Hand-over after my visit to the office and clinic fit-out supplier.

They sell from a catalogue to clinics, council offices and company lobbies, and want a reception guide robot with a portrait touch screen. It greets visitors, answers by voice and touch, prints a queue ticket on 58 mm paper and leads people to a room. It should read as a friendly figure with a head and arms. The head must turn at least 40 degrees each way towards the visitor. The arms carry nothing. Volume is 150 a year.

**Size and mass**
- At most 620 mm wide, 700 mm long and 1,700 mm tall.
- At most 55 kg, so two people can load it into a van.
- Nothing a visitor or attendant has to touch may sit above 1,300 mm.

**Driving, indoors only**
- At least 0.7 m/s on the level.
- 1:12 ramps, and 6 mm door sills from standstill.
- It must not drive off a stair edge.
- With the power off it must hold on the ramp, yet staff must be able to wheel it away.
- Emergency stop to ISO 13850.

**Use**
- 8 hours on a charge at a mean draw of 46 W; recharged within 8 hours.
- Visitors press the screen with up to 30 N.
- A 90 N push at 1.1 m height should not topple it.

**What it must fit**
- Their stock display: 23.8 inch open frame, VESA 100 with M4 threads.
- Their charging docks for 24 V batteries: 5 A, an infrared beacon, and two sprung pins 95 mm above the floor and 87 mm apart.

**Money**
They want to buy at under 6,000 euros each, and will pay at most 40,000 euros for all tooling of the outside.

## Design

**A tall figure on a small base**

Four demands pull against each other: a slim base, a tall body, a screen that people lean on, and a 90 N push at 1.1 m. I start at the floor.

Two driven wheels on one line through the base centre let the robot turn on the spot. Drive wheels at one end would swing the body out at every turn, so I keep them central, 400 mm apart, with four swivel casters around them. The casters stand 221 mm from the axis. Their 84 mm swivel windows then reach the foot of the base ring's wall, so they can go no further out in a 555 mm base.

With rigidly mounted drive wheels, the casters would lift the tyres clear at the foot of a ramp. Between caster contacts 154 mm ahead and behind, a 1:12 ramp opens a gap of 154 × 154 / 308 / 12 = 6.4 mm. Each gearmotor therefore rides on a sprung trailing arm with 10 mm of travel each way. The pieces add up to about 47 kg, or 464 N. Each tyre bears about 69 N at rest: some 34 N from motor and wheel, and 22 N of spring × 177/110.

The arm's pivot lies 110 mm ahead of the axle and 52 mm above the floor, so thrust presses the tyre down. With a friction of 0.7 the load rises to 69 / (1 − 0.7 × 52/110) = 103 N, and the pair pulls 144 N. Braking works the other way: 52 N a tyre and 73 N of grip.

A 1:12 ramp asks for 39 N, or 1.5 N m a wheel. A 60 W gearmotor gives 0.191 × 30 × 0.85 = 4.87 N m at 100 rpm, which on a 160 mm wheel is 0.84 m/s. Each motor has a spring-applied brake of 0.2 × 30 = 6 N m at the wheel, so the tyres set the limit.

The chassis is an 8 mm steel plate, 68 mm above the floor. It carries motors, driver and battery, which keeps the weight low. Six posts hold a 3 mm deck above it.

**Screen, column and head**

An upright screen at chest height would put its top controls out of reach from a wheelchair. I lower it to a centre height of 898 mm and lean it back 18 degrees, so the top of the picture is at 1,149 mm. Its lower edge then stands about 57 mm ahead of the base.

If the shells carried the screen, they would need thick walls and could not come off for service. A welded column takes the load instead: two 30 × 30 × 2 mm steel tubes with 40 mm between them for the leads. A 30 N touch acts about 0.86 m above the lowest screw holes, which gives 26 N m over some 3,100 mm³, or about 8 MPa. S235 yields at 235. A 50 × 100 mm tube runs from the column to the display's VESA pattern. The holes at its column end are 30 mm, to pass moulded plugs.

I consider driven arms and drop them. They would add servos and pinch points, and the brief gives them nothing to carry. The arms are hollow covers with the hands beside the screen.

The head could sit straight on a servo, but then every knock would go into the servo's shaft and the leads would have no way through. A hollow spindle in two 6805 bearings carries it, driven through 24 and 60 teeth. The servo's 0.6 N m becomes 0.6 × 2.5 × 0.9 = 1.35 N m. A 1.2 kg head of 119 mm radius has about 0.011 kg m², so reaching 60 degrees a second in 0.1 s takes 0.12 N m. A pin in a slot stops the turn just past 45 degrees. The leads twist in the 16 mm bore.

**Seeing the floor and stopping**

A laser scanner looks out of a slot between base and skirt. Four distance sensors above that slot look down through it, 55 degrees from plumb, and meet the floor 586 mm from the axis. The forward pair sees an edge 586 × sin 68° − 154 = 389 mm before the front casters reach it. Stopping from the motors' full 0.84 m/s would take 84 mm for a 0.1 s delay and 229 mm of braking, 313 mm in all, but 444 mm at a friction of 0.4. A setting of the motor driver therefore holds the wheels to 84 rpm, or 0.7 m/s, which stops in 70 + 159 = 229 mm, or 320 mm at a friction of 0.4. Sensors at 50 degrees would see the edge at 334 mm and leave only 14 mm of that. Two more sensors look straight down behind the rear casters, for slow backing into the dock.

The stop button latches and cuts the relays of wheels and neck, and the brakes close. Releasing it starts nothing, since the computer must send a reset. A held button on the back lifts the brakes so that staff can wheel the robot away. With a flat battery they would lift only on the charger, so a low-voltage switch on the power board cuts off all else at a tenth of the charge. The 48 Wh left can lift the two 4 W brakes for 6 hours.

**An outside within the tooling money**

Injection moulds for shells this large would not fit 40,000 euros, and hand-laid glass fibre costs labour on every robot. I vacuum form the large shells in ABS and rout their openings. Forming asks for draft and no undercuts. The base ring and base shell are plain bowls that release whole. The skirt narrows to 218 mm and swells again, so skirt and torso are front and back halves. ABS ribs along the side seams, pinned in pairs, bring the halves flush.

Small shapes such as sensor pockets, hands and the chest hood are printed, with no tools to pay for. Frame plates are laser-cut steel, bent where needed. Hubs, posts and the neck drive's parts are turned, and the two neck gears are hobbed. I buy the gearmotors, casters, wheels, computers, sensors, printer and servo. The power board is our own, since it joins fuses, relays, brake switch and converters.

**Building and servicing**

The chassis is fitted out upside down, then set on its wheels for driver, deck and base shell. Column and electronics tray follow, then skirt front, arms, neck and head, and last torso, screen, battery and skirt back. The skirt back is the service hatch: four screws open it to the tray and the battery. The leads of the torso's buttons hang in loops, so that half can be drawn back before they are unplugged. The motors drop out from below once the base ring is off.

**Against the brief**

- Size: met, at 555 mm wide, about 612 mm long and 1,500 mm tall. In a turn the screen's lower corners sweep a radius of about 370 mm, and those of a squarer base will sweep more.
- Mass: met so far, at about 47 kg by the sum of pieces. The squarer base and the contact edges may add 7.7 kg at most, to be checked.
- Touch height: met, at 1,149 mm. The ticket slit is only 488 mm up, so a standing visitor must bend; the buyer must be asked whether that will do.
- Speed and ramp: met, at 0.7 m/s as limited for stair edges, 1.5 of 4.87 N m, and 39 of 73 N of grip when backing up.
- 6 mm sill: to be tested. The front casters need about 130 N of the 144 N pull. At a friction of 0.4 it has 68 N, and backing it has 73 N even at 0.7, so larger casters or stiffer arm springs must be worked out.
- Stair edge: to be tested, since friction and delay are guessed. The margin is 389 − 229 = 160 mm at a friction of 0.7, 69 mm at 0.4, and gone at 0.3, so the sensors must aim farther out. Backing, the rear pair warns only 234 × sin 55° − 154 = 38 mm ahead until the casters have swung round, and 68 mm after, so a slower backing speed must be set.
- Holding on the ramp: met, 73 N of grip against 39 N. Wheeling it away takes an estimated 30 N, to be tested; the pack keeps 48 Wh to lift the brakes.
- ISO 13850: not shown. The stop circuit's performance level must be worked out, and whether one button, on the back, is enough.
- Running time: met with a new pack, 46 W × 8 h = 368 Wh of the 432 Wh above the brakes' reserve. One faded below 368 / 432 = 85% falls short, so its replacement must be planned.
- Recharging: the robot itself draws about 1.5 of the 5 A, so 20 Ah / 3.5 A = 5.7 h, and an estimated 6.5 h with the final taper; to be tested.
- 30 N touch: met, with about 8 MPa in the column and an estimated 16 MPa in the 4 mm plate that joins the screen to it, and 30 × 1.149 = 34 of the 47 N m that lift the front casters.
- Head turn: met, 45 degrees each way.
- Voice: not shown. Four microphones and two loudspeakers are drawn; speech in a busy lobby must be tested.
- 90 N push: missed. With the centre of mass an estimated 15 mm ahead of the axle, 464 N × 139 mm = 64 N m, or 59 N at 1.1 m. The rear casters lift earlier, at about 39 N. Even a round 620 mm base and 55 kg together would give only about 89 of the 99 N m needed. The base must become squarer, with the casters in its corners and every tipping line 99 / 464 = 0.213 m from the centre of mass, plus an allowance for tilting on the springs; the drop sensors must then aim farther out still, and the sprung arms need more travel for ramps. The length has room for this, but in the width wall, swivel and trail leave the casters 310 − 57 − 15 = 238 mm, less the contact edge, so the fit is to be checked.
- Display, ticket paper and dock pins: met, with VESA 100, a 58 mm panel printer, and contacts 95 mm up and 87 mm apart. The beacon's height and code are still to be had from the buyer.
- Price and tooling: not costed. Formed shells, fixed arms, laser-cut plates and bought units serve both. Tools, parts and labour must be quoted before release.

The base ring is rigid and there is no bumper, so avoiding people depends on the sensors. A rubber contact edge round the base and under the screen must cut the drives, and a contact test must set the speed near people.

The model that follows has neither the squarer base, with all that depends on it, nor the casters or springs for the sill, the farther aim of the drop sensors or the contact edges yet. All hold up its release.

design.py (build123d, millimetres) builds the pieces and their assembly, and ends with product, the parts list, where each made piece names the folder of its shop programs. Its other words: bodies: what moves as one, the first standing still; joins: how the copies of a body hold; joints: a tree, each at 0 in the pose drawn; stops: copies that meet at the end of a range; couples: gears, screws, belts and cables; rolls: how it runs on the floor; springs: their two ends; cables: drawn only; order: each copy with the way it comes from, and how far; show: about six seconds of the product at work; along: threaded on before the wire is fixed; yearly: how many are made in a year; spec: the ratings, loads, sizes and flows of such a product; drives: what moves each axis. Part 1 of 4:

FILE: design.py
"""Reception guide robot with a portrait touch screen. It faces -y; its left side is +x."""
import functools
import math
from bisect import bisect

from build123d import *


# Shop standards
WALL, THIN_WALL, PRINT_WALL = 3, 2.5, 2
SEAM, GLUE_GAP, CEMENT_GAP, PRINT_GAP, LEAD_IN = 0.2, 0.1, 0.16, 0.2, 0.5
PAST, FAR = 6, 1000
CLEARANCE = {2.2: 2.7, 3: 3.4, 4: 4.5, 5: 5.5, 6: 6.6}
CLINCH = {3: (4.2, 6.3, 1.5), 4: (5.4, 7.9, 2), 6: (8.7, 11, 4)}  # self-clinching nuts: hole, body, height
RIVET_NUT = (6, 8.4, 9)  # M4, countersunk: hole, head, length
SHELL_HOLE_D, SHELL_WASHER, SHELL_WASHER_FITTED = 6.5, (4.2, 10, 1.2), 1  # flanged M4 shell screws: the hole takes up 1.25 each way, and pins and laps set the seams
LAP_GLUED, LAP_FREE, LAP_T, LAP_PLAY = 12, 9, 2.4, 0.4  # a lap is bonded in one shell and reaches behind its neighbour
RIB_T, RIB_W, RIB_GAP, SEAM_PIN, SEAM_PIN_HOLE = 5, 12, 0.25, (4, 12), 4.2  # ribs cut from sheet and cemented edge-on in a shell
PITCH = {3: 0.5, 4: 0.7, 5: 0.8, 6: 1, 12: 1, 22: 1}
SIDES = (-1, 1)

# Base: a blue bowl, and a white shell whose top is the floor of the scanner slot
RING_BOTTOM, RING_TOP, RING_CORNER_R, BASE_CORNER_R = 30, 125, 18, 7
SLOT_FLOOR, SLOT_TOP = 219, 255
RING_PROFILE = [(264, RING_BOTTOM), (273.5, 80), (277.5, RING_TOP + PAST + WALL)]
BASE_PROFILE = [(257, SLOT_FLOOR), (271, 170), (277.7, RING_TOP - PAST - WALL)]
FLOOR_WINDOWS, FLOOR_CASTER_D, FLOOR_SENSOR_D = [(50, 160, 54), (157, 231, 78)], 84, 20  # under motors and wheels: from x, to x, half width
BASE_LAP_ARC, BASE_LAP_TURNS = 20, range(0, 360, 45)
BASE_OPENINGS = [(99, 260, 218), (52, 330, 80)]  # y, width, depth: one for column and battery, one that lets the shell slide up past the tray

# Skirt and torso: height, half width, depth in front, depth behind, fullness
BODY_ROWS = [(200, 262, 262, 262, 2), (255, 240, 240, 240, 2), (290, 221, 221, 221, 2), (362, 178, 178, 178, 2), (432, 140, 140, 140, 2),
             (505, 117, 117, 117, 2), (560, 109, 109, 109, 2), (614, 109, 106, 113, 2), (666, 116, 104, 127, 2), (725, 128, 103, 145, 2),
             (770, 131, 102, 150, 2), (810, 126, 99, 141, 2), (855, 110, 93, 116, 2.1), (900, 87, 84, 74, 2.2), (950, 73, 80, 51, 2.3),
             (990, 84, 86, 54, 2.3), (1035, 107, 100, 66, 2.3), (1090, 130, 115, 78, 2.4), (1130, 141, 119, 81, 2.4), (1165, 146, 117, 77, 2.4),
             (1189, 138, 106, 68, 2.4), (1206, 114, 85, 56, 2.3), (1217, 74, 55, 43, 2.1), (1222, 24, 22, 22, 2)]
HIP_SEAM_Z, HIP_SEAM_TILT = 655, 17
SKIRT_RIB, TORSO_RIB = (262, 636, (290, 450, 615)), (676, 1072, (700, 880, 1050))  # along the side seams: from, to, and the heights of the pins
CONSOLE_Y, CONSOLE_Z, CONSOLE_TILT, CONSOLE_W, CONSOLE_H, CONSOLE_R, CONSOLE_DEPTH = -154, 461, 22, 126, 130, 9, 85
CONSOLE_FLARES, CONSOLE_BLEND = (15, 34, -8), 6  # sides, top, bottom
PRINTER_FACE, PRINTER_BODY = (90, 102, 3), (78, 90, 50)
POCKET_DROOP, POCKET_FLANGE, POCKET_LIP_R = 24, 3, 0.4
CAMERA_POCKET, SONAR_POCKET = (-169, 353, 98, 30), (-207, 291, 60, 29)  # y of the back wall, height of its middle, width, height
DEPTH_CAMERA, TWIN_SONAR = (90, 25, 25, 45), (53, 25, 18, 30)  # width, height, depth, pitch of the two M3 holes behind
SENSOR_PROUD = 1.5
PANEL_HOLE_D, PANEL_DEPTH, SONAR_D, SONAR_DEPTH = 22.3, 32, 20, 20  # panel hole for 22 mm buttons; on the back
CONTACT_D, CONTACT_T, CONTACT_STUD, CONTACT_SAG = 20, 3, 13, 0.15
CONTACT_WASHER, CONTACT_NUT_T, LUG_T, LUG_L = (6.4, 18, 1.6), 3, 0.8, 16
SONAR_TURNS, RECEIVER_TURN, SONAR_Z, CONTACT_TURNS, CONTACT_Z = (50, 76, 104, 130), 90, 152, (81, 99), 95
STOP_Z, RELEASE_TURN, SOCKET_Z, SOCKET_TURNS, NUT_SAGS = 1104, 128, 300, (82, 98), (0.55, 0.55, 0.25, 0.9)

# Arms: rigid, bonded from formed halves
ARM_ROOT, ARM_DROOP, ARM_R, ARM_STUB, ARM_BEND, ARM_BEND_L, ARM_SWEEP = (101, 1164), 42, 34, 62, 34, 46, 150
ELBOW_Z, ELBOW_R, WRIST = 901, 27, 200
ELBOW_WEB, ELBOW_TENON, ARM_SET = (-40, 50), (36, 8), 2  # the web, from and to; the spine's tenon in it; what the slots of the arm screws add
ELBOW_END = ELBOW_Z + WALL / 2 + GLUE_GAP
# Forearm and hand: distance forward of the elbow, half height, depth outward, depth inward, fullness
FOREARM_ROWS = [(-60, 5, 4, 4, 2), (-57, 14, 12, 12, 2), (-49, 24, 20, 20, 2.2), (-33, 33, 29, 28, 2.4), (-8, 38, 34, 33, 2.4), (40, 41, 37, 32, 2.4),
                (110, 41, 37, 28, 2.4), (180, 38, 34, 22, 2.4), (215, 38, 34, 22, 2.4)]
HAND_SPIGOT = (*(size - THIN_WALL - GLUE_GAP for size in FOREARM_ROWS[-1][1:4]), FOREARM_ROWS[-1][4])
HAND_ROWS = [(WRIST - 14, *HAND_SPIGOT), (WRIST + 3, *HAND_SPIGOT), (228, 35, 31, 22, 3), (252, 34, 29, 23.5, 3.4), (266, 32, 24, 23.5, 3.4), (274, 27, 16, 20, 3), (277, 20, 9, 14, 2.6)]
PLUG_D, PLUG_L, PLUG_FLOOR, PLUG_BORE, PLUG_PILOT, PLUG_HOLE, PLUG_SCREW_PITCH = 62.8, 26, 12, 57, (16, 3), 10, 36

# Screen
SCREEN_W, SCREEN_H, SCREEN_R, SCREEN_Y, SCREEN_Z, SCREEN_TILT = 324, 560, 12, -250, 898, 18
ACTIVE, BEZEL_DEPTH, BEZEL_DRAFT, BEZEL_EDGE_R, TAPE_T = (297, 528), 24, 3, 5, 1
PANEL, PANEL_BOX, GLASS_T = (311, 545, 14), (200, 330, 17.5), 2
COVER_RIM, COVER_FLOOR, COVER_RIM_Z, COVER_WALL = (317, 553), (290, 526), -18, 2.8
VENT, VENT_PITCH, VENT_COUNT, VENT_Y = (120, 5), 11, 5, 205
VESA, VESA_PLATE, VESA_T, SCREEN_CABLE_D = 100, 124, 3, 30  # VESA MIS-D 100, four M4
SCREEN_ARM, SCREEN_ARM_Z, ARM_FOOT_T, SCREEN_BOLT_PITCH, ARM_CABLE_D = (50, 100, 2), 885, 6, (22, 64), 30  # the cable hole passes a moulded HDMI A plug, straight or angled

# Chest hood, with the camera and the row of microphones
HOOD_W, HOOD_NOSE, HOOD_NOSE_R, HOOD_TOP, HOOD_COLLAR, HOOD_EDGE_R, HOOD_GAP = 136, 45, 14, 1227, 51, 6, 1.5
HOOD_BLEND = 5  # round the foot of the neck
MIC_PITCH, MIC_UP, MIC_D, CAMERA_UP, LENS_D = 33, 9, 3.5, 30, 10
CHEST_LEAD_Z, CHEST_LEAD_D = 1180, 16

# Head
HEAD_R, HEAD_Z, NECK_D, NECK_BOTTOM, NECK_WEB = 119, 1379, 76, 1212, 3
NECK_HOLE_D, ARM_HOLE_D = NECK_D + 4, 2 * ARM_R + 1
CROWN_WALL, CROWN_SPAN, CROWN_D, CROWN_TILT, BROW_CAMERA = 1.8, 47, 174, 8, 42
CROWN_R = HEAD_R + GLUE_GAP + CROWN_WALL
CAMERA_AIM, CAMERA_SUNK, CAMERA_BARREL, CAMERA_SEAT_D = 8, 2.5, 12, 18  # aimed so far above level, it sees faces from 1.3 to 1.85 m at 0.6 m
EYE_TURN, EYE_RISE, EYE_ARC_R, EYE_FLAT, EYE_CORNER_R, PUPIL_D, PUPIL_UP = 21, 8.5, 48, 27, 20, 35, 3
EYE_BACK, EYE_ROOM, PUPIL_SEAT, EYE_BOARD_D, EYE_SCREW_PITCH, EYE_SOCKET_Y = 109, (47, 5), 116, 52, 20, 9
MOUTH_RISE, MOUTH_ARCS, MOUTH_TIP_R = -24.5, ((39, 29), (75, 76.5)), 2  # lower and upper lip: radius, height of the centre
EAR_RING_R, EAR_R, EAR_TOP, EAR_DOME, EAR_DISC_R, SOUND_GAP = 63, 50, 110.5, 119, 48.5, 3
EAR_HOLE_R, EAR_FLOOR, EAR_BAFFLE, EAR_SCREW_PITCH, SPEAKER = 53, 94, (43.5, 103.5), 52, (40, 24, 11)  # the baffle's radius and height
EAR_LEDGE, EAR_HOOK, EAR_BARB, EAR_CATCH = EAR_TOP - 2, (11, 1.2), 0.9, 101
HEAD_LUG, HEAD_LUG_T, HEAD_LUG_ARC, HEAD_LUG_PITCH = (20, 66), 4, 64, (76, 26)  # from and to a radius about the ear
HEAD_LAP_ARC, HEAD_LAP_TURNS = 28, (35, 139)  # from the top of the head

# Chassis and deck
CHASSIS_R, CHASSIS_Z, CHASSIS_T, DECK_R, DECK_T, POST_D, POST_L, PILLAR_L = 250, 68, 8, 245, 3, 16, 102, 35
CHASSIS_TOP = CHASSIS_Z + CHASSIS_T
DECK_Z = CHASSIS_TOP + POST_L
DECK_TOP = DECK_Z + DECK_T
DRIVE_WINDOWS = [(21, 162, 47), (160, 176, 96), (174, 226, 86)]  # from x, to x, half width
POSTS = [(-100, -84), (100, -84), (-100, 84), (100, 84), (0, -172), (0, 222)]
HANGERS = [(-215, -105), (215, -105), (-215, 105), (215, 105), (0, -238), (0, 238)]
# The casters stand as far out as they can swivel inside the ring, and so placed that it bears the same push from every side
CASTERS, CASTER_HOLES, CASTER_TRAIL, CASTER_D, CASTER_PLATE, CASTER_LOBE = [(-142, -169), (142, -169), (-172, 139), (172, 139)], 40, 15, 50, (54, 2.5), (56, 8)
DROP_SENSOR, DROP_NUT, REAR_DROP_R, REAR_DROP_TURNS, REAR_DROP_Z = (12, 50), (17, 4), 234, (125, 55), 36  # M12 barrels; two look straight down, behind the rear casters
# Four more lie over the scanner slot's ceiling, and look out through the slot at the floor 586 from the robot's axis
FRONT_DROP_R, FRONT_DROP_TURNS, FRONT_DROP_TILT, FRONT_DROP_SUNK, BEAM_WINDOW = 222, (-158, -112, -68, -22), 55, 10, (20, 10)  # where the beam meets the liner; its angle from plumb
HOLDER_W, HOLDER_T, HOLDER_UP, HOLDER_FOOT, HOLDER_PEG = 26, 4, 26, 30, (168, 4, 2.5)  # its wall stands so far up the beam; the peg's radius, width and length
FRONT_PILLARS, TAB_TURNS, TAB_PILLAR_R, TAB_Z = [(-120, -40), (120, -40)], (45, 135), 205, 240
GROMMETS, GROMMET_D = [(0, 55), (112, 118), (-112, 118)], 26
DECK_WINDOWS, DECK_WINDOW_D = [(-185, 0), (185, 0), (-110, -150), (110, -150)], 80
BATTERY, BATTERY_Y, BATTERY_PLAY, BATTERY_SOCKETS = (170, 90, 110), 155, 1.5, [(-60, -28), (-36, -28)]  # XT60 and data
CRADLE, CRADLE_T, CRADLE_SCREW_PITCH, PAD, PAD_T, PAD_FITTED = (120, 50, 25), 2, 80, (116, 80), 10, 7  # the cradle's long and short flanges, and their height
STRAP_W, STRAP_T, STRAP_FOOT, STRAP_SCREW_PITCH = 25, 2, 24, 200
BATTERY_Z = CHASSIS_TOP + CRADLE_T + PAD_FITTED
STRAP_RISE = BATTERY_Z + BATTERY[2] - DECK_TOP
DRIVER, DRIVER_Y, DRIVER_HOLES = (130, 84, 30), -116, (142, 60)
SCANNER_Y, SCANNER_BODY, SCANNER_HEAD, SCANNER_HOLES = -212, (50, 50, 34), (42, 29), 40

# Drive units, each on a trailing arm
WHEEL_D, WHEEL_W, WHEEL_X, RIM_D, WHEEL_WEB, WHEEL_PCD = 160, 36, 200, 130, 5, 42
AXLE_Z = WHEEL_D / 2
GEARHEAD_L, MOTOR_STAGES = 43, [(72, 57), (58, 26), (52, 14)]  # motor, brake and encoder: diameter, length
MOTOR_SOCKET, BRAKE_SOCKET = (28, 133), (31, 113)  # above the axle, and behind the flange
MOTOR_FACE, MOTOR_SQUARE, MOTOR_PCD, MOTOR_PILOT, SHAFT_D, KEY, KEY_DEPTH = 166, 80, 94, 34, 12, (4, 20), 2.5  # 80 mm gearhead flange; DIN 6885 key
HUB_X, HUB_L, HUB_D, HUB_FLANGE, KEYWAY = 176, 30, 28, (56, 8), SHAFT_D / 2 + 1.8
MOTOR_PLATE, MOTOR_PLATE_T, MOTOR_SLOT = (50, 39, 126), 6, 17  # half width, from and to above the floor
PIVOT_Y, PIVOT_Z, PIVOT_PIN, PIVOT_NOSE, BUSH, END_PLAY = -110, 52, (8, 80), 13, (10, 9.5, 15, 1), 0.2
SLEEVE_X, SLEEVE_L, SLEEVE_D, SLEEVE_SPIGOT = 119, 56, 18, 15
BLOCK, BLOCK_SCREW_PITCH = (15, 30, 28), 19
SPRING_X, SPRING_Y, SPRING_D, SPRING_WIRE, SPRING_COILS, SPRING_FREE = 146, 67, 24, 1.8, 9, 77
SEAT_Z, SEAT, SEAT_SLOT = 100, (36, 38), (10, 21)
BOLT_L, GUIDE_D, GUIDE_FLANGE, GUIDE_L, BUFFER_D, BUFFER_T = 90, 16, (27, 3), 35.5, 24, 7
SWING = 5.3  # degrees: the wheel drops or rises 10, and then meets a rubber buffer
SPRING_Z = SEAT_Z + MOTOR_PLATE_T
SPRING_L = CHASSIS_TOP + BOLT_L - GUIDE_FLANGE[1] - SPRING_Z

# Column
TUBE, TUBE_WALL, UPRIGHT_X, TOP_Z, TOP_T, TOP_Y, TOP_FLANGE = 30, 2, 35, 1130, 5, (-56, 36), (60, 24)
FOOT, FOOT_Y, FOOT_T, FOOT_HOLES = (164, 100), 42, 5, [(-68, 12), (68, 12), (-68, 78), (68, 78)]
FOOT_TOP = DECK_TOP + FOOT_T
CROSS_PLATE, CROSS_T = (92, 124), 4
TAB_T, TAB_W, TAB_RISE, TAB_TIP, FORMER, FORMER_WINDOW_Y = 4, 12, 18, 7, (124, 80), -25
SKIRT_FORMER, HIP_FORMER, CHEST_FORMER = (565, (-138, -42, 42, 138)), (770, (-115, -65, 72, 108)), (1085, (-115, -65, 70, 110))  # height and turns of the shell screws
SLOT_WALL_T, SLOT_SCREW_Z, INSERT, TIE_Z, TIE, TIE_LANES = 6, 232, (5, 6), (620, 800, 952), (1.2, 4.8), [(9.5, 11), (13.5, 23)]
TRAY_T, TRAY_SCREW_Z = 3, (244, 538)
TRAY_OUTLINE = [(160, 224), (160, 345), (92, 400), (92, 500), (50, 545)]
# x, height, width, size upward, depth, and whether the two fixing ears are at the sides
UNITS = {"Navigation computer": (0, 387, 130, 86, 40, True), "Android computer": (0, 484, 146, 96, 28, True), "Router": (130, 286, 58, 84, 24, False), "Amplifier": (-130, 286, 50, 70, 20, False)}
UNIT_EAR, SOCKET_GRIP = 7, 0.05  # a socket's springs are so much narrower than its plug
# Plugs: the keyed nose and the body, each as width, height and depth, and the boot of an angled one. HDMI A, USB A, RJ45, Micro-Fit 3.0 and JST GH
PLUGS = {"Video plug": ((14, 4.5, 7), (20, 11, 16), 16), "USB plug": ((12, 4.5, 8), (16, 9, 15), 12), "Network plug": ((11.7, 8, 12), (14, 13, 20), 0),
         "Supply plug": ((7, 4, 7), (8, 7, 10), 0), "Signal plug": ((10, 4, 5), (13, 6, 5), 0)}
# The sockets of each unit, as seen from the hatch: plug, x, y, and its turn; unturned, an angled plug leads upward
PORTS = {
    "Navigation computer": {"network": ("Network plug", -45, 20, 0), "front drop": ("Signal plug", -15, 20, 0), "front sonar": ("Signal plug", 15, 20, 0), "depth camera": ("USB plug", 45, 20, -90),
                            "supply": ("Supply plug", -54, -20, 0), **{name: ("Signal plug", 18 * k, -20, 0) for k, name in enumerate(("rear drop", "scanner", "driver", "signals", "battery", "rear sonar"), -2)}},
    "Android computer": {"head camera": ("USB plug", -55, 15, 0), "servo": ("Signal plug", -33, 15, 0), "microphones": ("USB plug", -11, 15, 0), "video": ("Video plug", 11, 15, 0),
                         "touch": ("USB plug", 33, 15, 0), "chest camera": ("USB plug", 55, 15, 0),
                         "printer": ("USB plug", -55, -28, 90), "network": ("Network plug", -22, -28, 0), "supply": ("Supply plug", 11, -28, 0), "sound": ("Signal plug", 44, -28, 0)},
    "Router": {"android": ("Network plug", -12, 20, 0), "navigation": ("Network plug", 12, 20, 0), "supply": ("Supply plug", 0, -15, 0)},
    "Amplifier": {"sound": ("Signal plug", -11, 16, 0), "supply": ("Supply plug", -11, -16, 0), "right speaker": ("Signal plug", 11, 16, 0), "left speaker": ("Signal plug", 11, -16, 0)},
}
BOARD, BOARD_Z, BOARD_PITCH, BOARD_T, STANDOFF = (190, 88), 294, (90, 78), 1.6, (4.2, 12)
BOARD_PLUGS = {"battery": (76, 37.5), "motors": (62, -33), "power button": (-78, 31), "dock": (-42, 31), "socket": (-17, 32), "stop button": (18, 7), "signals": (21, -31), "servo": (79, -31),
               "release": (12, 36), "brakes": (42.5, -38.5),
               "router": (-80, -31), "eyes": (-69, -31), "android": (-52, -31), "navigation": (-41, -31), "printer": (-25, -31), "display": (-14, -31), "amplifier": (-3, -31)}

# Neck drive
BEARING_ID, BEARING_OD, BEARING_W = 25, 37, 7  # 6805; the lower one locates the spindle, and the upper one's outer ring has no shoulder
SPACER_L, SPACER_END, SPACER_RIB_D = 15, 6, 36
HOUSING_D, HOUSING_L, HOUSING_PILOT, HOUSING_LIP, HOUSING_PCD, HOUSING_TURNS = 56, 36, (40, 3), 3, 48, (90, 210, 330)
BORE_CLIP, SNAP_RING = (38.2, 1.6), (2.3, 1.5)  # groove, and section of the lugless snap ring SB 37
SHAFT_CLIP, CIRCLIP, LIP_BORE = (23.9, 1.3), (3, 4.4, 1.2), 35  # DIN 471: groove; width, lugs and thickness; it needs a bore of 34.2 to go on
SPINDLE_D, SPINDLE_BORE, SPINDLE_Z, SPINDLE_TOP, SPINDLE_PCD, NECK_KEYWAY = 32, 16, 1132, 1270, 24, 14.5
MODULE, WHEEL_TEETH, PINION_TEETH, GEAR_W, BACKLASH = 1, 60, 24, 8, 0.1
COLLAR, GEAR_HUB, HEAD_TURN = (28.5, 5), (40, 14), 45
STOP_R, STOP_PIN, STOP_PIN_IN, STOP_SLOT = 23, (4, 16), 10, (5, 46, 6)  # the slot's width, half angle and depth
SERVO, SERVO_EARS, SERVO_PILLAR, HORN, HORN_PITCH, HORN_PILOT = (40, 20, 31.5), (-14, 34), 25, (20, 4.5), 14, 6
BRACKET_T, BRACKET_BASE, BRACKET_KNEE, BRACKET_TIP, BRACKET_W = 3, 31, -34, 24, (40, 94)
BRACKET_FACE = EAR_FLOOR - HEAD_LUG_T
TOP_FACE = TOP_Z + TOP_T
BEARING_Z = TOP_FACE + HOUSING_LIP
BEARINGS_TOP = BEARING_Z + 2 * BEARING_W + SPACER_L
GEAR_Z = BEARINGS_TOP + COLLAR[1]
SPINDLE_SHOULDER = GEAR_Z + GEAR_W + GEAR_HUB[1]
NECK_KEY_Z = (GEAR_Z + SPINDLE_SHOULDER) / 2
PINION_Y = -MODULE * (WHEEL_TEETH + PINION_TEETH) / 2
BRACKET_Z = SPINDLE_TOP + NECK_WEB

# Turned pieces, as steps of diameter, from and to
CONTACT_STEPS = [(6, -CONTACT_STUD, -2), (4.6, -2, 0), (CONTACT_D, 0, CONTACT_T)]
PLUG_STEPS = [(PLUG_PILOT[0] - 0.3, -PLUG_PILOT[1], 0), (PLUG_D, 0, PLUG_L)]
POST_STEPS, POST_THREAD = [(POST_D, 0, POST_L)], 20
SLEEVE_STEPS, SLEEVE_BORE = [(SLEEVE_D, 0, MOTOR_FACE - SLEEVE_X), (SLEEVE_SPIGOT, MOTOR_FACE - SLEEVE_X, SLEEVE_L)], [(BUSH[0], 0, SLEEVE_L)]
HUB_WEB = WHEEL_X - HUB_X
HUB_STEPS, HUB_BORE = [(HUB_D, 0, HUB_WEB - HUB_FLANGE[1]), (HUB_FLANGE[0], HUB_WEB - HUB_FLANGE[1], HUB_WEB), (HUB_D - 0.05, HUB_WEB, HUB_L)], [(SHAFT_D, 0, HUB_L)]
GUIDE_STEPS, GUIDE_BORE = [(GUIDE_D, -GUIDE_L, -GUIDE_FLANGE[1]), (GUIDE_FLANGE[0], -GUIDE_FLANGE[1], 0)], [(8.2, -GUIDE_L, 0)]
CLIP_Z = HOUSING_LIP + BEARING_W
HOUSING_STEPS = [(HOUSING_PILOT[0] - 0.2, -HOUSING_PILOT[1], 0), (HOUSING_D, 0, HOUSING_L)]
HOUSING_BORE = [(LIP_BORE, -HOUSING_PILOT[1], HOUSING_LIP), (BEARING_OD, HOUSING_LIP, HOUSING_L)]
SPACER_STEPS = [(COLLAR[0], 0, SPACER_END), (SPACER_RIB_D, SPACER_END, SPACER_L - SPACER_END), (COLLAR[0], SPACER_L - SPACER_END, SPACER_L)]
SPACER_INSIDE = [(BEARING_ID + 0.1, 0, SPACER_L)]
SPINDLE_L, JOURNAL_L = SPINDLE_TOP - SPINDLE_Z, SPINDLE_SHOULDER - SPINDLE_Z
SPINDLE_STEPS, SPINDLE_INSIDE = [(BEARING_ID, 0, JOURNAL_L), (SPINDLE_D, JOURNAL_L, SPINDLE_L)], [(SPINDLE_BORE, 0, SPINDLE_L)]
COLLAR_STEPS, COLLAR_BORE = [(COLLAR[0], 0, COLLAR[1])], [(BEARING_ID + 0.1, 0, COLLAR[1])]
GEAR_STEPS = [(MODULE * (WHEEL_TEETH + 2), 0, GEAR_W), (GEAR_HUB[0], GEAR_W, GEAR_W + GEAR_HUB[1])]
GEAR_BORE = [(BEARING_ID + 0.05, 0, GEAR_W + GEAR_HUB[1])]
PINION_STEPS, PINION_BORE = [(MODULE * (PINION_TEETH + 2), 0, GEAR_W)], [(HORN_PILOT, 0, GEAR_W)]

BASE = (Align.CENTER, Align.CENTER, Align.MIN)
HUNG = (Align.CENTER, Align.CENTER, Align.MAX)
CUT = Mode.SUBTRACT


def sin(angle):
    return math.sin(math.radians(angle))


def cos(angle):
    return math.cos(math.radians(angle))


def tan(angle):
    return math.tan(math.radians(angle))


def grid(across, along, x=0, y=0):
    return [(x + i * across / 2, y + j * along / 2) for j in SIDES for i in SIDES]


def pair(pitch):
    return [(s * pitch / 2, 0) for s in SIDES]


def circle_of(d, turns):
    return [(d / 2 * cos(a), d / 2 * sin(a)) for a in turns]


def under(z):
    return Plane((0, 0, z), x_dir=(1, 0, 0), z_dir=(0, 0, -1))


def behind(y, z=0):
    """A plane that looks toward the robot's back, its y upward."""
    return Plane((0, y, z), x_dir=(-1, 0, 0), z_dir=(0, 1, 0))


def ahead(y, z=0):
    return Plane((0, y, z), x_dir=(1, 0, 0), z_dir=(0, -1, 0))


def facing(point, normal):
    """A plane with its x level and its y upward."""
    return Plane(point, x_dir=Vector(0, 0, 1).cross(Vector(normal)), z_dir=normal)


def on_head(turn, rise):
    return facing((0, 0, 0), (sin(turn) * cos(rise), -cos(turn) * cos(rise), sin(rise)))


# ---------------------------------------------------------------- smooth bodies

def smoothed(rows, step):
    """Rows at even steps, on curves that pass through the given ones and never overshoot them."""
    spans = [math.hypot(b[0] - a[0], max(abs(v - u) for u, v in zip(a[1:4], b[1:4]))) for a, b in zip(rows, rows[1:])]
    rates = [[(v - u) / h for u, v in zip(a, b)] for a, b, h in zip(rows, rows[1:], spans)]
    slopes = [rates[0], *([2 * p * q / (p + q) if p * q > 0 else 0 for p, q in zip(a, b)] for a, b in zip(rates, rates[1:])), rates[-1]]
    out, count = [], round(sum(spans) / step)
    for i in range(count + 1):
        s, k = i * sum(spans) / count, 0
        while k < len(spans) - 1 and s > spans[k]:
            s, k = s - spans[k], k + 1
        t, h = s / spans[k], spans[k]
        out.append([(1 + 2 * t) * (1 - t) ** 2 * a + t * (1 - t) ** 2 * h * p + t * t * (3 - 2 * t) * b + t * t * (t - 1) * h * q
                    for a, b, p, q in zip(rows[k], rows[k + 1], slopes[k], slopes[k + 1])])
    return out


def spot(row, turn):
    """The point of a section at that turn: 0 is +x, -90 the front, 90 the back."""
    z, half, front, back, n = row
    r = (abs(cos(turn)) ** n + abs(sin(turn)) ** n) ** (-1 / n)
    return Vector(half * r * cos(turn), (back if sin(turn) > 0 else front) * r * sin(turn), z)


def outward(rows, k, turn):
    rise = spot(rows[min(k + 1, len(rows) - 1)], turn) - spot(rows[max(k - 1, 0)], turn)
    return (spot(rows[k], turn + 0.1) - spot(rows[k], turn - 0.1)).cross(rise).normalized()


def arch(points, side):
    pace = [(points[1] - points[0]).length, -(points[-2] - points[-1]).length]
    return Edge.make_spline(points, [Vector(0, side * p, 0) for p in pace], parameters=list(range(len(points))), scale=False)


def half_section(points, side, past):
    """An arch through the points, from +x to -x, with drafted feet that reach past the parting."""
    a, b = points[0], points[-1]
    feet = [b, b + Vector(-past * tan(3), -side * past), a + Vector(past * tan(3), -side * past), a]
    return Wire([arch(points, side), *(Edge.make_line(p, q) for p, q in zip(feet, feet[1:]))])


def half_body(rows, side, wall, low, high, step):
    """One side of a smooth body along z, between two heights; with a wall, the room inside it."""
    fine = [r for r in smoothed(rows, step / 4) if low <= r[0] <= high]
    turns = [side * 180 * j / 16 for j in range(17)]
    ribs = [[spot(r, turn) - outward(fine, k, turn) * wall if wall else spot(r, turn) for k, r in enumerate(fine)] for turn in turns]
    heights, sections, count = [[p.Z for p in rib] for rib in ribs], [], len(fine) // 4
    for i in range(count + 1):
        k = i * (len(fine) - 1) / count
        level, points = heights[4][int(k)] + (k % 1) * (heights[4][math.ceil(k)] - heights[4][int(k)]), []
        for rib, zs in zip(ribs, heights):
            m = min(max(bisect(zs, level), 1), len(zs) - 1)
            points.append(rib[m - 1] + (rib[m] - rib[m - 1]) * ((level - zs[m - 1]) / (zs[m] - zs[m - 1])))
        sections.append(half_section(points, side, PAST if wall else PAST / 2))
    return Solid.make_loft(sections)


def whole_body(rows):
    return Solid.make_loft([Wire([arch([spot(row, side * 180 * j / 16) for j in range(17)], side) for side in SIDES]) for row in rows])


@functools.cache
def skirt_body(side, wall=0):
    return half_body(BODY_ROWS, side, wall, BODY_ROWS[0][0], HIP_SEAM_Z + 65, 18)


@functools.cache
def torso_body(side, wall=0):
    return half_body(BODY_ROWS, side, wall, HIP_SEAM_Z - 55, HEAD_Z, 12)


@functools.cache
def forearm_body(side, wall=0):
    return half_body(FOREARM_ROWS, side, wall, -FAR, FAR, 8)


def arm_path():
    """Stations (x, z, droop, radius) of the left upper arm: a straight root, a bend, a long sweep and a straight end in the elbow."""
    eased = lambda t: (t := min(max(t, 0), 1)) * t * (3 - 2 * t)
    droop = lambda s: ARM_DROOP + ARM_BEND * eased((s - ARM_STUB) / ARM_BEND_L) + (90 - ARM_DROOP - ARM_BEND) * eased((s - ARM_STUB - ARM_BEND_L) / ARM_SWEEP)
    (x, z), start, stations = ARM_ROOT, -16, []
    x, z = x + start * cos(ARM_DROOP), z - start * sin(ARM_DROOP)
    for s in range(start, ARM_STUB + ARM_BEND_L + ARM_SWEEP + 64):
        stations.append((x, z, droop(s), ARM_R + (ELBOW_R - ARM_R) * eased((s - ARM_STUB - ARM_BEND_L) / ARM_SWEEP)))
        x, z = x + cos(droop(s + 0.5)), z - sin(droop(s + 0.5))
    return stations[::8]


@functools.cache
def arm_body(side, wall=0):
    sections = []
    for x, z, droop, r in arm_path() if wall else arm_path()[1:-1]:
        across = Plane((x, 0, z), x_dir=(sin(droop), 0, cos(droop)), z_dir=(-cos(droop), 0, sin(droop)))
        sections.append(across * half_section([spot((0, *[r - wall] * 3, 2), side * 15 * j) for j in range(13)], side, PAST if wall else PAST / 2))
    return Solid.make_loft(sections)


@functools.cache
def on_body(z, turn):
    """The plane that touches the skirt or torso there."""
    fine = smoothed(BODY_ROWS, 1)
    k = bisect([r[0] for r in fine], z)
    a, b = spot(fine[k - 1], turn), spot(fine[k], turn)
    return facing(a + (b - a) * ((z - a.Z) / (b.Z - a.Z)), outward(fine, k, turn))


def on_bowl(profile, z, turn):
    """The plane that touches the base ring or base shell there."""
    centre = Edge.make_three_point_arc(*profile).arc_center
    radius = (Vector(profile[0]) - centre).length
    r = math.sqrt(radius ** 2 - (z - centre.Y) ** 2)
    return facing(((centre.X + r) * cos(turn), (centre.X + r) * sin(turn), z), (r * cos(turn), r * sin(turn), z - centre.Y))


HIP_SEAM = Plane((0, 0, HIP_SEAM_Z), x_dir=(1, 0, 0), z_dir=(0, -sin(HIP_SEAM_TILT), cos(HIP_SEAM_TILT)))
CONSOLE = facing((0, CONSOLE_Y, CONSOLE_Z), (0, -cos(CONSOLE_TILT), sin(CONSOLE_TILT)))
SCREEN = facing((0, SCREEN_Y, SCREEN_Z), (0, -cos(SCREEN_TILT), sin(SCREEN_TILT)))
BROW = SCREEN.shift_origin(SCREEN.from_local_coords((0, SCREEN_H / 2, 0)))
SHOULDERS = [facing((s * ARM_ROOT[0], 0, ARM_ROOT[1]), (s * cos(ARM_DROOP), 0, -sin(ARM_DROOP))) for s in SIDES]
ELBOW_X = arm_path()[-1][0]
FOREARMS = [Plane((s * ELBOW_X, 0, ELBOW_Z), x_dir=(0, 0, s), z_dir=(0, -1, 0)) for s in SIDES]
EYES = [on_head(s * EYE_TURN, EYE_RISE) for s in SIDES]
EARS = [on_head(s * 90, 0) for s in SIDES]
MOUTH = on_head(0, MOUTH_RISE)
HEAD_CAMERA, CROWN_CAMERA = (facing(on_head(0, BROW_CAMERA + tilt).z_dir * HEAD_R, on_head(0, CAMERA_AIM + tilt).z_dir) for tilt in (0, CROWN_TILT))
CONTACTS = [on_bowl(RING_PROFILE, CONTACT_Z, turn) for turn in CONTACT_TURNS]
SONARS, RECEIVER = [on_bowl(BASE_PROFILE, SONAR_Z, turn) for turn in SONAR_TURNS], on_bowl(BASE_PROFILE, SONAR_Z, RECEIVER_TURN)
STOP_SEAT, RELEASE_SEAT, SOCKET_SEATS = on_body(STOP_Z, 90), on_body(STOP_Z, RELEASE_TURN), [on_body(SOCKET_Z, turn) for turn in SOCKET_TURNS]
REAR_DROPS = circle_of(2 * REAR_DROP_R, REAR_DROP_TURNS)
BEAM = Plane((FRONT_DROP_R, 0, SLOT_TOP), x_dir=(0, 1, 0), z_dir=(-sin(FRONT_DROP_TILT), 0, cos(FRONT_DROP_TILT)))  # its z runs up the beam, into the sensor
TAB_SEATS, CHEST_LEAD = [on_body(TAB_Z, turn) for turn in TAB_TURNS], on_body(CHEST_LEAD_Z, -90)
PILLARS = FRONT_PILLARS + circle_of(2 * TAB_PILLAR_R, TAB_TURNS)
SPRINGS = [(s * SPRING_X, SPRING_Y) for s in SIDES]
PIVOT_X, BLOCK_PITCH = SLEEVE_X + SLEEVE_L / 2, SLEEVE_L + 2 * (BUSH[3] + END_PLAY) + BLOCK[0]
BLOCKS = [(s * PIVOT_X + dx, PIVOT_Y) for s in SIDES for dx, _ in pair(BLOCK_PITCH)]
BLOCK_SCREWS = [(x, y + dy) for x, y in BLOCKS for dy, _ in pair(BLOCK_SCREW_PITCH)]
CASTER_SCREWS = [hole for x, y in CASTERS for hole in grid(CASTER_HOLES, CASTER_HOLES, x, y)]
STRAP_SCREWS, CRADLE_SCREWS = ([(x, BATTERY_Y) for x, _ in pair(pitch)] for pitch in (STRAP_SCREW_PITCH, CRADLE_SCREW_PITCH))
BOARD_HOLES = [(i * BOARD_PITCH[0], j * BOARD_PITCH[1] / 2) for j in SIDES for i in (-1, 0, 1)]
STANDOFFS = [(x, BOARD_Z + y) for x, y in BOARD_HOLES]
UPRIGHT_SEATS, SLOT_SCREW_SEAT = [behind(TUBE / 2, z - FOOT_TOP) for z in TRAY_SCREW_Z], behind(TUBE / 2, SLOT_SCREW_Z - FOOT_TOP)
SLOT_SCREWS = [(s * UPRIGHT_X, SLOT_SCREW_Z) for s in SIDES]
EAR_NUTS = pair(EAR_SCREW_PITCH) + grid(*HEAD_LUG_PITCH)
NECK_KEY_SEAT = Plane((BEARING_ID / 2 - KEY_DEPTH, 0, NECK_KEY_Z - SPINDLE_Z), x_dir=(0, 0, 1), z_dir=(1, 0, 0))
SCANNER_SCREWS = [(x, SCANNER_Y) for x, _ in pair(SCANNER_HOLES)]
MOTOR_SCREWS = circle_of(MOTOR_PCD, range(45, 360, 90))
WHEEL_SCREWS = circle_of(WHEEL_PCD, range(45, 360, 90))
HEAD_SCREWS = circle_of(SPINDLE_PCD, range(45, 360, 90))
MICS = [((k - 1.5) * MIC_PITCH, MIC_UP) for k in range(4)]
VENTS = [(0, s * VENT_Y + (k - VENT_COUNT // 2) * VENT_PITCH) for s in SIDES for k in range(VENT_COUNT)]
PANEL_Z = -THIN_WALL - TAPE_T
VESA_Z = PANEL_Z - PANEL[2] - PANEL_BOX[2]
VESA_BACK = SCREEN.offset(VESA_Z - COVER_WALL - VESA_T)


def shell_screws(side, *formers):
    return [on_body(z, turn) for z, turns in formers for turn in turns if turn * side > 0]


def unit_screws(name):
    x, z, w, h, _, at_sides = UNITS[name]
    return [(x + s * (w / 2 + UNIT_EAR) * at_sides, z + s * (h / 2 + UNIT_EAR) * (not at_sides)) for s in SIDES]


# ---------------------------------------------------------------- features that many pieces share

def trim(plane):
    """Takes away all that lies above the plane."""
    with Locations(plane):
        Box(FAR * 4, FAR * 4, FAR * 2, align=BASE, mode=CUT)


def keep_side(side, gap):
    trim(Plane((0, side * gap, 0), z_dir=(0, -side, 0)))


def pierce(seats, d, depth=8):
    """Round holes through a shell, square to its surface."""
    with Locations(*seats):
        Cylinder(d / 2, 2 * depth, mode=CUT)


def holes(d, places):
    """Round holes in the open sketch."""
    with Locations(*places):
        Circle(d / 2, mode=CUT)


def tapped(plane, places, d, depth):
    """Blind threads under a plane, drilled three pitches deeper."""
    with Locations(plane):
        with Locations(*places):
            Cylinder(d / 2, depth, align=HUNG, mode=CUT)
            Cylinder((d - PITCH[d]) / 2, depth + 3 * PITCH[d], align=HUNG, mode=CUT)


def rounded(sketch, r):
    fillet(sketch.vertices(), r)


def stepped(steps, bore=False):
    """The outline (r, z) of turned steps (diameter, from z, to z), with a chamfer on each corner that stands out."""
    way, points = -1 if bore else 1, []
    for k, (d, z0, z1) in enumerate(steps):
        start = k == 0 or way * (d - steps[k - 1][0]) > 4 * LEAD_IN
        end = k == len(steps) - 1 or way * (d - steps[k + 1][0]) > 4 * LEAD_IN
        points += [(d / 2 - way * LEAD_IN, z0), (d / 2, z0 + LEAD_IN)] if start else [(d / 2, z0)]
        points += [(d / 2, z1 - LEAD_IN), (d / 2 - way * LEAD_IN, z1)] if end else [(d / 2, z1)]
    return points


def revolved(outside, inside=None, mode=Mode.ADD):
    """Revolves what lies between two outlines about z; without an inside it is solid."""
    with BuildSketch(Plane.XZ) as section:
        Polygon(*outside, *(inside or [(0, outside[0][1]), (0, outside[-1][1])])[::-1], align=None)
    revolve(section.sketch, Axis.Z, mode=mode)


def sector(section, arc):
    """Revolves a section (r, z) about z, half of the arc to each side of +x."""
    revolve(Plane.XZ.rotated((0, 0, -arc / 2)) * section, Axis.Z, arc)


def wheel_windows(windows, mode=Mode.ADD):
    """Rectangles on both sides of the open sketch, each from x, to x and by its half width."""
    for x0, x1, half in windows:
        with Locations(*pair(x0 + x1)):
            Rectangle(x1 - x0, 2 * half, mode=mode)


def arcs(points):
    """A chain of arcs through an odd number of points, straight where three lie in line."""
    for k in range(0, len(points) - 1, 2):
        a, b, c = map(Vector, points[k:k + 3])
        if (b - a).cross((c - a).normalized()).length < 0.02:
            Line(a, c)
        else:
            ThreePointArc(a, b, c)


def turned(steps, bore):
    with BuildPart() as part:
        revolved(stepped(steps), stepped(bore, True))
    return part.part


def bent(line, t, r):
    """The section of a bent sheet: its metal lies to the left of the line, and each bend has r inside."""
    points = [Vector(p) for p in line]
    ways = [(b - a).normalized() for a, b in zip(points, points[1:])]
    lefts = [Vector(-w.Y, w.X) for w in (ways[0], *ways, ways[-1])]
    other = [p + (a + b) * (t / (1 + a.dot(b))) for p, a, b in zip(points, lefts, lefts[1:])]
    with BuildSketch() as section:
        Polygon(*points, *other[::-1], align=None)
        for k in range(1, len(points) - 1):
            outer, inner = (points[k], other[k]) if ways[k - 1].cross(ways[k]).Z > 0 else (other[k], points[k])
            fillet(section.vertices().sort_by_distance(outer)[0], r + t)
            fillet(section.vertices().sort_by_distance(inner)[0], r)
    return section.sketch


def shell_tab(seat, floor, reach):
    """A strip that lies on that height and is bent up behind a shell's rubber washer, with an M4 thread at the seat."""
    out = Vector(seat.z_dir.X, seat.z_dir.Y).normalized()
    face = seat.offset(-WALL - SHELL_WASHER_FITTED)
    side = Plane((face.origin.X, face.origin.Y, floor), x_dir=out, z_dir=out.cross(Vector(0, 0, 1)))
    hole, up = Vector(0, face.origin.Z - floor), Vector(face.y_dir.dot(out), face.y_dir.Z)
    corner = hole - up * (hole.Y / up.Y)
    with BuildPart() as part:
        extrude(side * bent([(-reach, 0), corner, hole + up * TAB_TIP], TAB_T, TAB_T), TAB_W / 2, both=True)
        pierce([face], 4, TAB_T + 1)
    return part.part


def gear_outline(teeth):
    """Involute teeth of 20 degrees, the first on +x."""
    pitch = MODULE * teeth / 2
    base, root, tip = pitch * cos(20), pitch - 1.25 * MODULE, pitch + MODULE
    involute = lambda r: math.degrees(math.tan(a := math.acos(min(base / r, 1))) - a)
    half = lambda r: 90 / teeth - math.degrees(BACKLASH / 2 / pitch) + involute(pitch) - involute(r)
    at = lambda r, a: (r * cos(a), r * sin(a))
    low, edges = max(base, root), []
    for a in (360 * k / teeth for k in range(teeth)):
        for s in SIDES:
            edges.append(Edge.make_three_point_arc(*(at(r, a + s * half(r)) for r in (low, (low + tip) / 2, tip))))
            if low > root:
                edges.append(Edge.make_line(at(root, a + s * half(root)), at(low, a + s * half(low))))
        edges.append(Edge.make_three_point_arc(*(at(tip, a + s * half(tip)) for s in (-1, 0, 1))))
        edges.append(Edge.make_line(at(root, a + half(root)), at(root, a + 360 / teeth - half(root))))
    return Face(Wire(edges))


# ---------------------------------------------------------------- base shells

@functools.cache
def bowl(base_shell, wall=0):
    profile, corner = (BASE_PROFILE, BASE_CORNER_R) if base_shell else (RING_PROFILE, RING_CORNER_R)
    with BuildPart() as part:
        with BuildSketch(Plane.XZ) as section:
            with BuildLine():
                ThreePointArc(*profile)
                Polyline(profile[-1], (0, profile[-1][1]), (0, profile[0][1]), profile[0])
            make_face()
            fillet(section.vertices().sort_by_distance(profile[0])[0], corner)
        revolve(axis=Axis.Z)
        if wall:
            offset(amount=-wall, kind=Kind.INTERSECTION)
    return part.part


def ring_windows():
    with BuildSketch() as windows:
        wheel_windows(FLOOR_WINDOWS)
        rounded(windows, 8)
        with Locations(*CASTERS):
            Circle(FLOOR_CASTER_D / 2)
        with Locations(*REAR_DROPS):
            Circle(FLOOR_SENSOR_D / 2)
    return windows.sketch


def make_base_ring():
    with BuildPart() as part:
        add(bowl(False))
        add(bowl(False, WALL), mode=CUT)
        trim(Plane.XY.offset(RING_TOP - SEAM))
        extrude(ring_windows(), RING_BOTTOM + 5 * WALL, mode=CUT)
        pierce([(*p, RING_BOTTOM) for p in HANGERS], CLEARANCE[4], WALL)
        pierce(CONTACTS, CLEARANCE[6])
    return part.part


def base_windows():
    with BuildSketch() as windows:
        for y, width, depth in BASE_OPENINGS:
            with Locations((0, y)):
                Rectangle(width, depth)
        rounded(windows, 8)
        with Locations((0, SCANNER_Y)):
            Circle(SCANNER_HEAD[0] / 2 + 2)
    return windows.sketch


def make_base_shell():
    with BuildPart() as part:
        add(bowl(True))
        add(bowl(True, WALL), mode=CUT)
        trim(under(RING_TOP + SEAM))
        extrude(base_windows(), SLOT_FLOOR + 1, mode=CUT)
        pierce([(*p, SLOT_FLOOR) for p in PILLARS], CLEARANCE[4])
        pierce([*SONARS, RECEIVER], SONAR_D)
    return part.part


def make_base_lap():
    # Cemented in the ring, it centres the base shell and backs its rim against a bump
    inside = lambda profile, z, gap: (on_bowl(profile, z, 0).origin.X - WALL - gap, z)
    low, top = RING_TOP - LAP_GLUED, RING_TOP + LAP_FREE
    back = inside(BASE_PROFILE, top, LAP_PLAY)[0] - LAP_T
    with BuildSketch() as section:
        Polygon(inside(RING_PROFILE, low, GLUE_GAP), inside(RING_PROFILE, RING_TOP - 1, GLUE_GAP), inside(BASE_PROFILE, RING_TOP, LAP_PLAY),
                inside(BASE_PROFILE, top - 2, LAP_PLAY), inside(BASE_PROFILE, top, LAP_PLAY + 1), (back, top), (back, low), align=None)
    with BuildPart() as part:
        sector(section.sketch, BASE_LAP_ARC)
    return part.part


def make_dock_contact():
    with BuildPart() as part:
        revolved(stepped(CONTACT_STEPS))
    return part.part


# ---------------------------------------------------------------- skirt and torso

@functools.cache
def console_body(wall=0):
    sides, top, bottom = CONSOLE_FLARES
    with BuildPart() as part:
        for depth in (wall, CONSOLE_DEPTH):
            w, up, down = (size / 2 + depth * tan(a) - wall / cos(a) for size, a in ((CONSOLE_W, sides), (CONSOLE_H, top), (CONSOLE_H, bottom)))
            with BuildSketch(CONSOLE.offset(-depth)):
                with Locations((0, (up - down) / 2)):
                    Rectangle(2 * w, up + down)
        loft(ruled=True)
        fillet([e for e in part.edges() if CONSOLE.to_local_coords(e.center()).Z > 1 - CONSOLE_DEPTH], CONSOLE_R - wall)
    return part.part


@functools.cache
def skirt_with_console(wall=0):
    bodies = skirt_body(-1, wall), console_body(wall)
    with BuildPart() as part:
        add(bodies)
        fillet(new_edges(*bodies, combined=part.part), CONSOLE_BLEND + wall)
    return part.part


def pocket_mouth(pocket):
    """The plane from which a sensor pocket opens forward and down."""
    return facing((0, *pocket[:2]), (0, -cos(POCKET_DROOP), -sin(POCKET_DROOP)))

def stadium(width, height, more=0):
    with BuildSketch() as outline:
        SlotOverall(width + 2 * more, height + 2 * more)
    return outline.sketch


def pocket_window(pocket):
    return stadium(*pocket[2:], PRINT_WALL + GLUE_GAP)


def printer_window():
    with BuildSketch() as outline:
        RectangleRounded(PRINTER_BODY[0] + 0.4, PRINTER_BODY[1] + 0.4, 4)
    return outline.sketch


def make_skirt_front():
    # The skirt is two halves, parted at its sides, since its flare and console would lock on a single tool
    with BuildPart() as part:
        add(skirt_with_console())
        add(skirt_with_console(WALL), mode=CUT)
        keep_side(-1, SEAM)
        trim(under(SLOT_TOP + GLUE_GAP))
        trim(HIP_SEAM.offset(-SEAM))
        extrude(CONSOLE * printer_window(), 2 * WALL, both=True, mode=CUT)
        for pocket in (CAMERA_POCKET, SONAR_POCKET):
            extrude(pocket_mouth(pocket) * pocket_window(pocket), 50, both=True, mode=CUT)
        pierce(shell_screws(-1, SKIRT_FORMER), SHELL_HOLE_D)
    return part.part


def make_skirt_back():
    # It comes off as the service hatch
    with BuildPart() as part:
        add(skirt_body(1))
        add(skirt_body(1, WALL), mode=CUT)
        keep_side(1, SEAM)
        trim(under(SLOT_FLOOR + GLUE_GAP))
        trim(HIP_SEAM.offset(-SEAM))
        pierce(shell_screws(1, SKIRT_FORMER) + TAB_SEATS, SHELL_HOLE_D)
        pierce(SOCKET_SEATS, PANEL_HOLE_D)
    return part.part


def make_slot_liner():
    # Ceiling of the scanner slot, with a window for each drop sensor's beam and a slot for its holder's peg
    radius = on_body(SLOT_TOP, 0).origin.X
    with BuildPart() as part:
        with BuildSketch(under(SLOT_TOP)):
            Circle(radius)
            Rectangle(3 * radius, 2 * radius, align=(Align.CENTER, Align.MAX), mode=CUT)
            with Locations(*(Rot(0, 0, -turn) for turn in FRONT_DROP_TURNS)):
                with Locations((FRONT_DROP_R + WALL / 2 * tan(FRONT_DROP_TILT), 0)):
                    SlotOverall(*BEAM_WINDOW, mode=CUT)
                with Locations((HOLDER_PEG[0], 0)):
                    Rectangle(HOLDER_PEG[1] + 2 * PRINT_GAP, HOLDER_W + 2 * PRINT_GAP, mode=CUT)
        extrude(amount=WALL)
    return part.part


def make_sensor_holder():
    # Pegged and glued on the liner; two nuts clamp a drop sensor in its leaning wall
    peg, width, length = HOLDER_PEG
    on_wall = lambda depth, along: tuple(BEAM.from_local_coords((0, -along, HOLDER_UP + depth)))[::2]
    toe = on_wall(0, -HOLDER_UP / tan(FRONT_DROP_TILT))
    crook = on_wall(HOLDER_T, (HOLDER_T - (HOLDER_UP + HOLDER_T) * cos(FRONT_DROP_TILT)) / sin(FRONT_DROP_TILT))
    heel, tip = toe[0] - HOLDER_FOOT, SLOT_TOP - length
    with BuildPart() as part:
        with BuildSketch(Plane.XZ) as section:
            Polygon(toe, on_wall(0, HOLDER_W / 2), on_wall(HOLDER_T, HOLDER_W / 2), crook, (heel, crook[1]), (heel, SLOT_TOP),
                    (peg - width / 2, SLOT_TOP), (peg - width / 2, tip), (peg + width / 2, tip), (peg + width / 2, SLOT_TOP), align=None)
            chamfer(section.vertices().group_by(Axis.Y)[0], LEAD_IN)
            fillet(section.vertices().sort_by_distance(crook)[0], HOLDER_T)
        extrude(amount=HOLDER_W / 2, both=True)
        pierce([BEAM.offset(HOLDER_UP)], DROP_SENSOR[0] + 0.5, HOLDER_T + 1)
    return part.part


def make_slot_wall():
    # Back wall of the scanner slot, cemented under the liner; two screws from the service hatch draw it onto the uprights
    side = [(on_body(z, 0).origin.X, z) for z in (SLOT_FLOOR + SEAM, SLOT_TOP - WALL - GLUE_GAP)]
    with BuildPart() as part:
        with BuildSketch():
            Polygon(*side, *((-x, z) for x, z in side[::-1]), align=None)
            holes(INSERT[0], SLOT_SCREWS)
        extrude(amount=SLOT_WALL_T)
    return part.part


def behind_seam(z, depth):
    """The point (x, z) that lies so far behind the shells at their left side seam."""
    point = on_body(z, 0).offset(-WALL - depth).origin
    return point.X, point.Z


def rib_pins(rib):
    return [behind_seam(z, RIB_GAP + RIB_W / 2) for z in rib[2]]


def seam_rib(rib):
    """Each half shell has one along each side seam. They are pinned in pairs and cemented with the halves closed, so the pins bring the seam flush again."""
    low, high, _ = rib
    count = 2 * round((high - low) / 30)
    edges = [[behind_seam(low + (high - low) * k / count, depth) for k in range(count + 1)] for depth in (RIB_GAP, RIB_GAP + RIB_W)]
    with BuildPart() as part:
        with BuildSketch():
            with BuildLine():
                for edge in edges:
                    arcs(edge)
                for k in (0, -1):
                    Line(edges[0][k], edges[1][k])
            make_face()
            holes(SEAM_PIN_HOLE, rib_pins(rib))
        extrude(amount=RIB_T)
    return part.part


def make_skirt_rib():
    return seam_rib(SKIRT_RIB)


def make_torso_rib():
    return seam_rib(TORSO_RIB)


def hip_lap(side):
    """A band behind the hip seam, which is its z = 0. In front it is bonded in the skirt, and at the back in the torso."""
    inside = lambda gap: HIP_SEAM.to_local_coords(half_body(BODY_ROWS, side, WALL + gap, HIP_SEAM_Z - 70, HIP_SEAM_Z + 80, 12))
    away = lambda z: Plane((0, 0, side * z), z_dir=(0, 0, side))
    with BuildPart() as glued:
        add(inside(CEMENT_GAP))
        trim(-away(1))
    with BuildPart() as part:
        add(inside(LAP_PLAY))
        add(glued.part)
        add(inside(WALL + LAP_PLAY), mode=CUT)
        trim(away(LAP_GLUED))
        trim(-away(-LAP_FREE))
        keep_side(side, RIB_T)
    return part.part


def make_front_hip_lap():
    return hip_lap(-1)


def make_back_hip_lap():
    return hip_lap(1)


def sensor_pocket(pocket, sensor):
    """A cup whose rounded lip ends flush with the skirt, with a square-edged flange to bond behind it and a socket for the sensor."""
    mouth, back = pocket_mouth(pocket), ahead(*pocket[:2])
    width, height, depth, pitch = sensor
    skin = lambda body: body.faces().filter_by(GeomType.BSPLINE).sort_by(SortBy.AREA)[-1]
    with BuildPart() as room:
        extrude(mouth * stadium(*pocket[2:]), 60, both=True)
        trim(-back)
    with BuildPart() as land:
        extrude(mouth * stadium(*pocket[2:], PRINT_WALL + POCKET_FLANGE), 50, both=True)
        add(skirt_body(-1, WALL + GLUE_GAP), mode=Mode.INTERSECT)
    with BuildPart() as flange:
        extrude(skin(land), PRINT_WALL, dir=-on_body(pocket[1], -90).z_dir)
        add(room.part, mode=CUT)
    with BuildPart() as part:
        extrude(mouth * stadium(*pocket[2:], PRINT_WALL), 50, both=True)
        add(skirt_body(-1), mode=Mode.INTERSECT)
        trim(-back.offset(-PRINT_WALL))
        add(room.part, mode=CUT)
        fillet(skin(part).edges(), POCKET_LIP_R)
        add(flange.part)
        extrude(back * stadium(width, height, PRINT_GAP + PRINT_WALL), SENSOR_PROUD - depth - PRINT_WALL)
        extrude(back.offset(1) * stadium(width, height, PRINT_GAP), SENSOR_PROUD - depth - 1, mode=CUT)
        with BuildSketch(back):
            with Locations(*pair(pitch)):
                Circle(CLEARANCE[3] / 2)
            RectangleRounded(14, 10, 2)
        extrude(amount=-2 * depth, mode=CUT)
    return part.part


def make_camera_pocket():
    return sensor_pocket(CAMERA_POCKET, DEPTH_CAMERA)


def make_sonar_pocket():
    return sensor_pocket(SONAR_POCKET, TWIN_SONAR)


def make_camera_rim():
    with BuildPart() as part:
        extrude(stadium(*DEPTH_CAMERA[:2], 2.4), SENSOR_PROUD)
        extrude(stadium(*DEPTH_CAMERA[:2], PRINT_GAP), SENSOR_PROUD, mode=CUT)
    return part.part


def arm_window():
    with BuildSketch() as outline:
        RectangleRounded(SCREEN_ARM[0] + 4, SCREEN_ARM[1] + 4, 6)
    return outline.sketch


def torso_half(side):
    with BuildPart() as part:
        add(torso_body(side))
        add(torso_body(side, WALL), mode=CUT)
        keep_side(side, SEAM)
        trim(-HIP_SEAM.offset(SEAM))
        pierce([(0, 0, BODY_ROWS[-1][0])], NECK_HOLE_D, 15)
        with Locations(*SHOULDERS):
            Cylinder(ARM_HOLE_D / 2, ARM_STUB + 15, align=BASE, mode=CUT)
        pierce(shell_screws(side, HIP_FORMER, CHEST_FORMER), SHELL_HOLE_D)
    return part.part


def make_torso_front():
    with BuildPart() as part:
        add(torso_half(-1))
        extrude(ahead(0, SCREEN_ARM_Z) * arm_window(), 150, mode=CUT)
        pierce([CHEST_LEAD], CHEST_LEAD_D)
    return part.part


def make_torso_back():
    with BuildPart() as part:
        add(torso_half(1))
        pierce([STOP_SEAT, RELEASE_SEAT], PANEL_HOLE_D)
    return part.part


def hood_body(wall):
    foot, nose = BROW.from_local_coords((0, -40, 0)), BROW.from_local_coords((0, HOOD_NOSE, 0))
    with BuildPart() as part:
        with BuildSketch(Plane.YZ) as side:
            Polygon((foot.Y, foot.Z), (HOOD_COLLAR, foot.Z), (HOOD_COLLAR, HOOD_TOP), (-HOOD_COLLAR, HOOD_TOP), (nose.Y, nose.Z), align=None)
            fillet(side.vertices().sort_by_distance((nose.Y, nose.Z))[0], HOOD_NOSE_R)
            fillet(side.vertices().sort_by_distance((-HOOD_COLLAR, HOOD_TOP))[0], 150)
            if wall:
                offset(amount=-wall, kind=Kind.INTERSECTION)
        extrude(amount=HOOD_W, both=True)
        with BuildSketch():
            Polygon((-HOOD_W / 2 - 4, foot.Y - 10), (HOOD_W / 2 + 4, foot.Y - 10), (HOOD_COLLAR, -SEAM), (-HOOD_COLLAR, -SEAM), align=None)
            if wall:
                offset(amount=-wall, kind=Kind.INTERSECTION)
        extrude(amount=HEAD_Z, mode=Mode.INTERSECT)
        walls = [f for f in part.faces() if abs(f.normal_at().Z) < 0.01]
        rim = [e for e in part.edges() if e.center().Z > foot.Z + 10 and abs(e.tangent_at().Z) < 0.99 and any(e in f.edges() for f in walls)]
        fillet(rim, HOOD_EDGE_R - wall)
    return part.part


@functools.cache
def shoulders():
    return whole_body([(z + 1.5 * GLUE_GAP, *rest) for z, *rest in smoothed(BODY_ROWS, 8) if z > TOP_Z - 20])


def neck_blend(side):
    """One half of the hollow blend that rises from the collar to the neck."""
    r, top = NECK_D / 2 + 2 + HOOD_BLEND, HOOD_TOP + HOOD_BLEND
    with BuildPart() as part:
        with BuildSketch(Plane.XZ):
            Polygon((0, HOOD_TOP - 1), (r, HOOD_TOP - 1), (r, top), (0, top), align=None)
            holes(2 * HOOD_BLEND, [(r, top)])
        revolve(axis=Axis.Z)
        keep_side(side, SEAM)
    return part.part


def make_nape_collar():
    # The hood's collar runs on round the back of the neck, and comes off with the torso's back
    with BuildPart() as part:
        rod(2 * HOOD_COLLAR, HOOD_TOP - 25, HOOD_TOP)
        fillet(part.edges().sort_by(Axis.Z)[-1], HOOD_EDGE_R - 1)
        keep_side(1, SEAM)
        add(neck_blend(1))
        add(shoulders(), mode=CUT)
        with BuildPart(mode=CUT):  # a relief over the torso's trimmed edge
            add(Pos(0, 0, LEAD_IN) * shoulders())
            trim(behind(2))
        pierce([(0, 0, HOOD_TOP)], NECK_D + 2, 25)
    return part.part
